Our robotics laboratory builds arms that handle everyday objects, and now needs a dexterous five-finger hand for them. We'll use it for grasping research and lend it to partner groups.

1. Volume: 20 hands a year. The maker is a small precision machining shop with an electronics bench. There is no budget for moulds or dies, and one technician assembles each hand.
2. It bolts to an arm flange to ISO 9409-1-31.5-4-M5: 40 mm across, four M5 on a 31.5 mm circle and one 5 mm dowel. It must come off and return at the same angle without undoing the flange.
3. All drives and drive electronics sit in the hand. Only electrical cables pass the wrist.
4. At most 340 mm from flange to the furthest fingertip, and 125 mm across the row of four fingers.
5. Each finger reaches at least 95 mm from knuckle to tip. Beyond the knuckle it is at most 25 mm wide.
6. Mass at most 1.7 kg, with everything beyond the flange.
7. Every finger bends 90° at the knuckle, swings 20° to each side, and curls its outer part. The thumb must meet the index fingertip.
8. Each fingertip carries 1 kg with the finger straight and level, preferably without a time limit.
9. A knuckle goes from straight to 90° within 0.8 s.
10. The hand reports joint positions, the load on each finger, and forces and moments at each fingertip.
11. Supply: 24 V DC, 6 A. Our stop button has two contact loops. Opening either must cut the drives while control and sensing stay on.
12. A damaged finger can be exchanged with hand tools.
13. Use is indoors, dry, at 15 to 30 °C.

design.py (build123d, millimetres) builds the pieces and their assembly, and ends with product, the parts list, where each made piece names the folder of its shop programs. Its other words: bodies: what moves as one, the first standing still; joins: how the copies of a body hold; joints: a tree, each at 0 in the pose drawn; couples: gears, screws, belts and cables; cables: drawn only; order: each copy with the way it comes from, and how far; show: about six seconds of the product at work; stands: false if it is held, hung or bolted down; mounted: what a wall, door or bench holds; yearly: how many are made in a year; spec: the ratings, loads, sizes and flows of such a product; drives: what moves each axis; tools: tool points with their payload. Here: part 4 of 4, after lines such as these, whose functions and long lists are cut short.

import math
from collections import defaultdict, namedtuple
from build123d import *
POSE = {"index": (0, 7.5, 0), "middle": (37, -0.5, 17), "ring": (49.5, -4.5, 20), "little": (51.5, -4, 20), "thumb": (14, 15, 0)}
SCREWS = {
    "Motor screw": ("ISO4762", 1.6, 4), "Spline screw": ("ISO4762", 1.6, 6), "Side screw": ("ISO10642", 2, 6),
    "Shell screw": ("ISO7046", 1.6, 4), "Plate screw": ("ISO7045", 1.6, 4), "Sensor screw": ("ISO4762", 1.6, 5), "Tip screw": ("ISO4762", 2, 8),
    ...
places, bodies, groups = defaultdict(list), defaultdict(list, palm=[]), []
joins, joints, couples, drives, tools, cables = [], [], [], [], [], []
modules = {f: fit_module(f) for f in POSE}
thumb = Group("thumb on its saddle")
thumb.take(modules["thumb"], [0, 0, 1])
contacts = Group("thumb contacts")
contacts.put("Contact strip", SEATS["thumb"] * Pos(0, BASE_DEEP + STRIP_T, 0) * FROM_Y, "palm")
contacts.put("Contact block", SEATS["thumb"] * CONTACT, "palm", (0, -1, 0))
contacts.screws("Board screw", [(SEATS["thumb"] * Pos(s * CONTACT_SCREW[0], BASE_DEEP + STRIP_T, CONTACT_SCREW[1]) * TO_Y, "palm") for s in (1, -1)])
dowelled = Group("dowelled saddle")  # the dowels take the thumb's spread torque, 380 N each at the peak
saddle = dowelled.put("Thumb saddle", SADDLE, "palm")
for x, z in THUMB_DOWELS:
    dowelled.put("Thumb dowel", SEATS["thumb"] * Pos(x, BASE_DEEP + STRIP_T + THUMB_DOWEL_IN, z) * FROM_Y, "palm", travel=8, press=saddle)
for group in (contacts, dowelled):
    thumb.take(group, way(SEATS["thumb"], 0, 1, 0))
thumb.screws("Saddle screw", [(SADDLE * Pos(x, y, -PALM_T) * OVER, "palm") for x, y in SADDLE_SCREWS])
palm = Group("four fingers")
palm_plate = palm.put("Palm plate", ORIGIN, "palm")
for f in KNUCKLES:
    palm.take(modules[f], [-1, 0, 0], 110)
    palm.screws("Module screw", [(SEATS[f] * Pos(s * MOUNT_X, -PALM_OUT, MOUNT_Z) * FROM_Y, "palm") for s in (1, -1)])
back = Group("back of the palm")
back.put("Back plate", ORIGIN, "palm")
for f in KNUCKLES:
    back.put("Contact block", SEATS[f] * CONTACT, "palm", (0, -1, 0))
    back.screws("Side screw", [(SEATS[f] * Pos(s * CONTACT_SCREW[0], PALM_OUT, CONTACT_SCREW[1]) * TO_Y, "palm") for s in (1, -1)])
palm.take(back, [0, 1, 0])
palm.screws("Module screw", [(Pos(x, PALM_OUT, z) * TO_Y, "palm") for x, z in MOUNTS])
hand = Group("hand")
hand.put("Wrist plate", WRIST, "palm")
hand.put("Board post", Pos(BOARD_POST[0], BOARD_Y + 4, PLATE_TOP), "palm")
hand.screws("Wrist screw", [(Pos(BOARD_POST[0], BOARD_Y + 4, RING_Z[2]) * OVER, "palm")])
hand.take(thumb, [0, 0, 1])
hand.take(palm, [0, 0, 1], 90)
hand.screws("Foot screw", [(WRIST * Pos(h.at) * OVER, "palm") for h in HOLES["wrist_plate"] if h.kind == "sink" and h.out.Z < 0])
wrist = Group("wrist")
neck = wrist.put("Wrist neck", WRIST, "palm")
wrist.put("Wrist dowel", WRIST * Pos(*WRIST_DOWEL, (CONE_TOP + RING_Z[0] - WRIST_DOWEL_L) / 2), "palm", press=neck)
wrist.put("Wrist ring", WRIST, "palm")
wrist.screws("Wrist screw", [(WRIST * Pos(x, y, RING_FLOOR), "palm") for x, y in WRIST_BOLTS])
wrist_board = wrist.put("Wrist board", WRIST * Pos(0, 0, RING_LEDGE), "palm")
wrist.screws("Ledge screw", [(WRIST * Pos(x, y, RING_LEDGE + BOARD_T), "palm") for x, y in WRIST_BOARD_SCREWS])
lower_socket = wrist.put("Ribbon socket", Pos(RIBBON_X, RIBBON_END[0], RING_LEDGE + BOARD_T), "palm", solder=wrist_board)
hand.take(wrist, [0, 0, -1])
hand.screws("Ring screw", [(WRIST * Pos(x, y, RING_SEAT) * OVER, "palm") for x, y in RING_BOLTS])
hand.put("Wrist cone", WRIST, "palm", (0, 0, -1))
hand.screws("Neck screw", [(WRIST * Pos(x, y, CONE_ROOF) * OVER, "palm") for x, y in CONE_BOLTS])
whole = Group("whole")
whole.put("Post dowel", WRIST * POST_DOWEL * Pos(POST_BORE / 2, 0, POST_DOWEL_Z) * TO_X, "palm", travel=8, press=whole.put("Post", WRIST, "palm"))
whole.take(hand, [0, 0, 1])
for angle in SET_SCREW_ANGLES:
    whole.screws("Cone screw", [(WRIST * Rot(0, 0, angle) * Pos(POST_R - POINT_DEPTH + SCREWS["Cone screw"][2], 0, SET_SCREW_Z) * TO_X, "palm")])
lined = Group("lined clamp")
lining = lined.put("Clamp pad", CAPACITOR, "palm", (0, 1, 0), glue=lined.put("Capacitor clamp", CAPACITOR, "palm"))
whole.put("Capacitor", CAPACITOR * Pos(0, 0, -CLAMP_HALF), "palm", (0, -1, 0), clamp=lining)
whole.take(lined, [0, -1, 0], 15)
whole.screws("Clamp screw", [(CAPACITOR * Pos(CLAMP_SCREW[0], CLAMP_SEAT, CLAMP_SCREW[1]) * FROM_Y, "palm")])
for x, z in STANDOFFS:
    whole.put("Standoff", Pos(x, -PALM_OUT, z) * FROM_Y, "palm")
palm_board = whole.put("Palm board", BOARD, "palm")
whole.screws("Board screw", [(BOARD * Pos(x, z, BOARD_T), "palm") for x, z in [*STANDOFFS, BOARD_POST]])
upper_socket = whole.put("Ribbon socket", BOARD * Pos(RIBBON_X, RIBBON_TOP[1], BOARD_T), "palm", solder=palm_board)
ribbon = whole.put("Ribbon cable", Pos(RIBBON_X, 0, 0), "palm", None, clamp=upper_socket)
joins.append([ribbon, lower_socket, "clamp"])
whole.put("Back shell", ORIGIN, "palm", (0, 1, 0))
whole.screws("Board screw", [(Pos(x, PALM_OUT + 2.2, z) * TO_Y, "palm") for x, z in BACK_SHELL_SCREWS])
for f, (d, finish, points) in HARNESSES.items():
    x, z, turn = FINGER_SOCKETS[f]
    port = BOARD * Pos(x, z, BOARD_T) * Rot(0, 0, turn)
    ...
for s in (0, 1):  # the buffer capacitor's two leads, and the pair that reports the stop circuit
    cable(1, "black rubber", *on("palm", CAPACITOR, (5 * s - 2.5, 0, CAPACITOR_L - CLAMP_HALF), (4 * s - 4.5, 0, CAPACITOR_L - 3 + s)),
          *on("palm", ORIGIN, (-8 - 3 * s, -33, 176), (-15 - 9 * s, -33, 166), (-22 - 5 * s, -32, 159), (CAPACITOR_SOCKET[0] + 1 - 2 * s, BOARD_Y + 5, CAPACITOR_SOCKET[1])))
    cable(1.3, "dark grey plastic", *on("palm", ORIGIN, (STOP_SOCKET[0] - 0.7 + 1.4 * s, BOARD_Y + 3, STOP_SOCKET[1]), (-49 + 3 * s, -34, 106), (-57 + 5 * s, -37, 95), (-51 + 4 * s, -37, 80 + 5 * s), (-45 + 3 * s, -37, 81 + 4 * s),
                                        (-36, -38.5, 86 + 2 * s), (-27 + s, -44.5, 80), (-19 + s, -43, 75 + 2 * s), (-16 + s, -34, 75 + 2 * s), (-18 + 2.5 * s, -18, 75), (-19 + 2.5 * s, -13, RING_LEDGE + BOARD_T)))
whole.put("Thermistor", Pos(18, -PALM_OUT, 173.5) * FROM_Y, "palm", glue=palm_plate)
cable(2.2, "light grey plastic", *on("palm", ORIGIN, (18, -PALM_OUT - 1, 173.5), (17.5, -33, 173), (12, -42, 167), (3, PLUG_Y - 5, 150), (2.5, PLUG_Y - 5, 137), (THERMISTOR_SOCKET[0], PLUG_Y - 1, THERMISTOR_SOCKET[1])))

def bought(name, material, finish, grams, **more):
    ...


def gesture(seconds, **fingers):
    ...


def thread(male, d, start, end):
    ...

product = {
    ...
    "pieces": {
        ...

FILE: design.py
        "Vernier screw": bought("countersunk screw ISO 7046 M1.6 x 2.5", "steel", "zinc steel", 0.06, threads=[thread(True, 1.6, [0, 0, -0.7], [0, 0, -SCREWS["Vernier screw"][2]])]),
        "Shell screw": bought("countersunk screw ISO 7046 M1.6 x 4", "steel", "zinc steel", 0.07, threads=[thread(True, 1.6, [0, 0, -0.7], [0, 0, -4])]),
    },
    "bodies": dict(bodies),
    "joins": joins,
    "joints": joints,
    "couples": couples,
    "drives": drives,
    "tools": tools,
    # Rails, both from the 24 V supply in the controller's cabinet, through the wrist board's inlet plug, its fuses and the ribbon to the palm board:
    #   motors 24 V, 2.1 A rated and 5 A peak (15 x 0.14 A, 0.33 A); each of the stop button's two loops holds one of two switches in series on. Opening either cuts this rail only,
    #     and empties the buffer capacitor through 12 ohm, for 0.1 s and no longer. The stop pair reports the rail's own voltage; the drives then stay off until the host resets them.
    #     At each start the cabinet opens each loop alone, and the hand doesn't run unless the rail falls both times;
    #   logic 24 V, 0.2 A, damped by 4.7 ohm and 47 uF and clamped, then stepped down to 3.3 V on the palm, base and finger boards.
    # Palm board to each module, behind a 1 A fuse: a six-wire harness (both rails, two grounds, two data; 1 A peak) to its contact block and spring probes.
    # Base board: drivers of both knuckle motors with their Hall sensors and thermistors (motor flex leads), and both potentiometers (flex leads in the side plates' grooves).
    # Finger board, by the five-wire knuckle cable, fused at 0.375 A and 0.25 A: driver of the third motor with its shunt and thermistor (flex lead), and the yoke's two bridges.
    # Tip board, by the sensor cable: gauge rosette, distal gauge and angle sensor. There are no brakes or fans.
    # A motor's current is cut back to its rating when its winding reaches 70 C, and off at 90 C.
    # Each lead between two boards, or from a motor or potentiometer, ends in a locking socket on a board's open face. The tip's sensors are wired to their board and calibrated with it.
    "cables": cables,
    "order": groups + whole.steps,
    "show": [
        gesture(1.2, index=(0, 15, 0), middle=(0, 5, 0), ring=(0, -5, 0), little=(0, -16, 0), thumb=(0, -8, 0)),
        gesture(1.6, index=(80, 13, 11), middle=(35, 0, 20), ring=(20, -4, 15), little=(8, -10, 10), thumb=(39, 11, 11)),
        gesture(0.9, index=(25, 8, 10), middle=(25, 2, 10), ring=(25, -3, 10), little=(25, -9, 10), thumb=(10, 0, 5)),
        gesture(1.5, index=(50, 2, 55), middle=(60, 0, 62), ring=(60, -1, 62), little=(56, -3, 62), thumb=(20, 6, 32)),
        gesture(1.3, **POSE),
    ],
    "stands": False,
    "mounted": ["Post-1"],
    "spec": {"grams": 1700, "volts": 24},
}
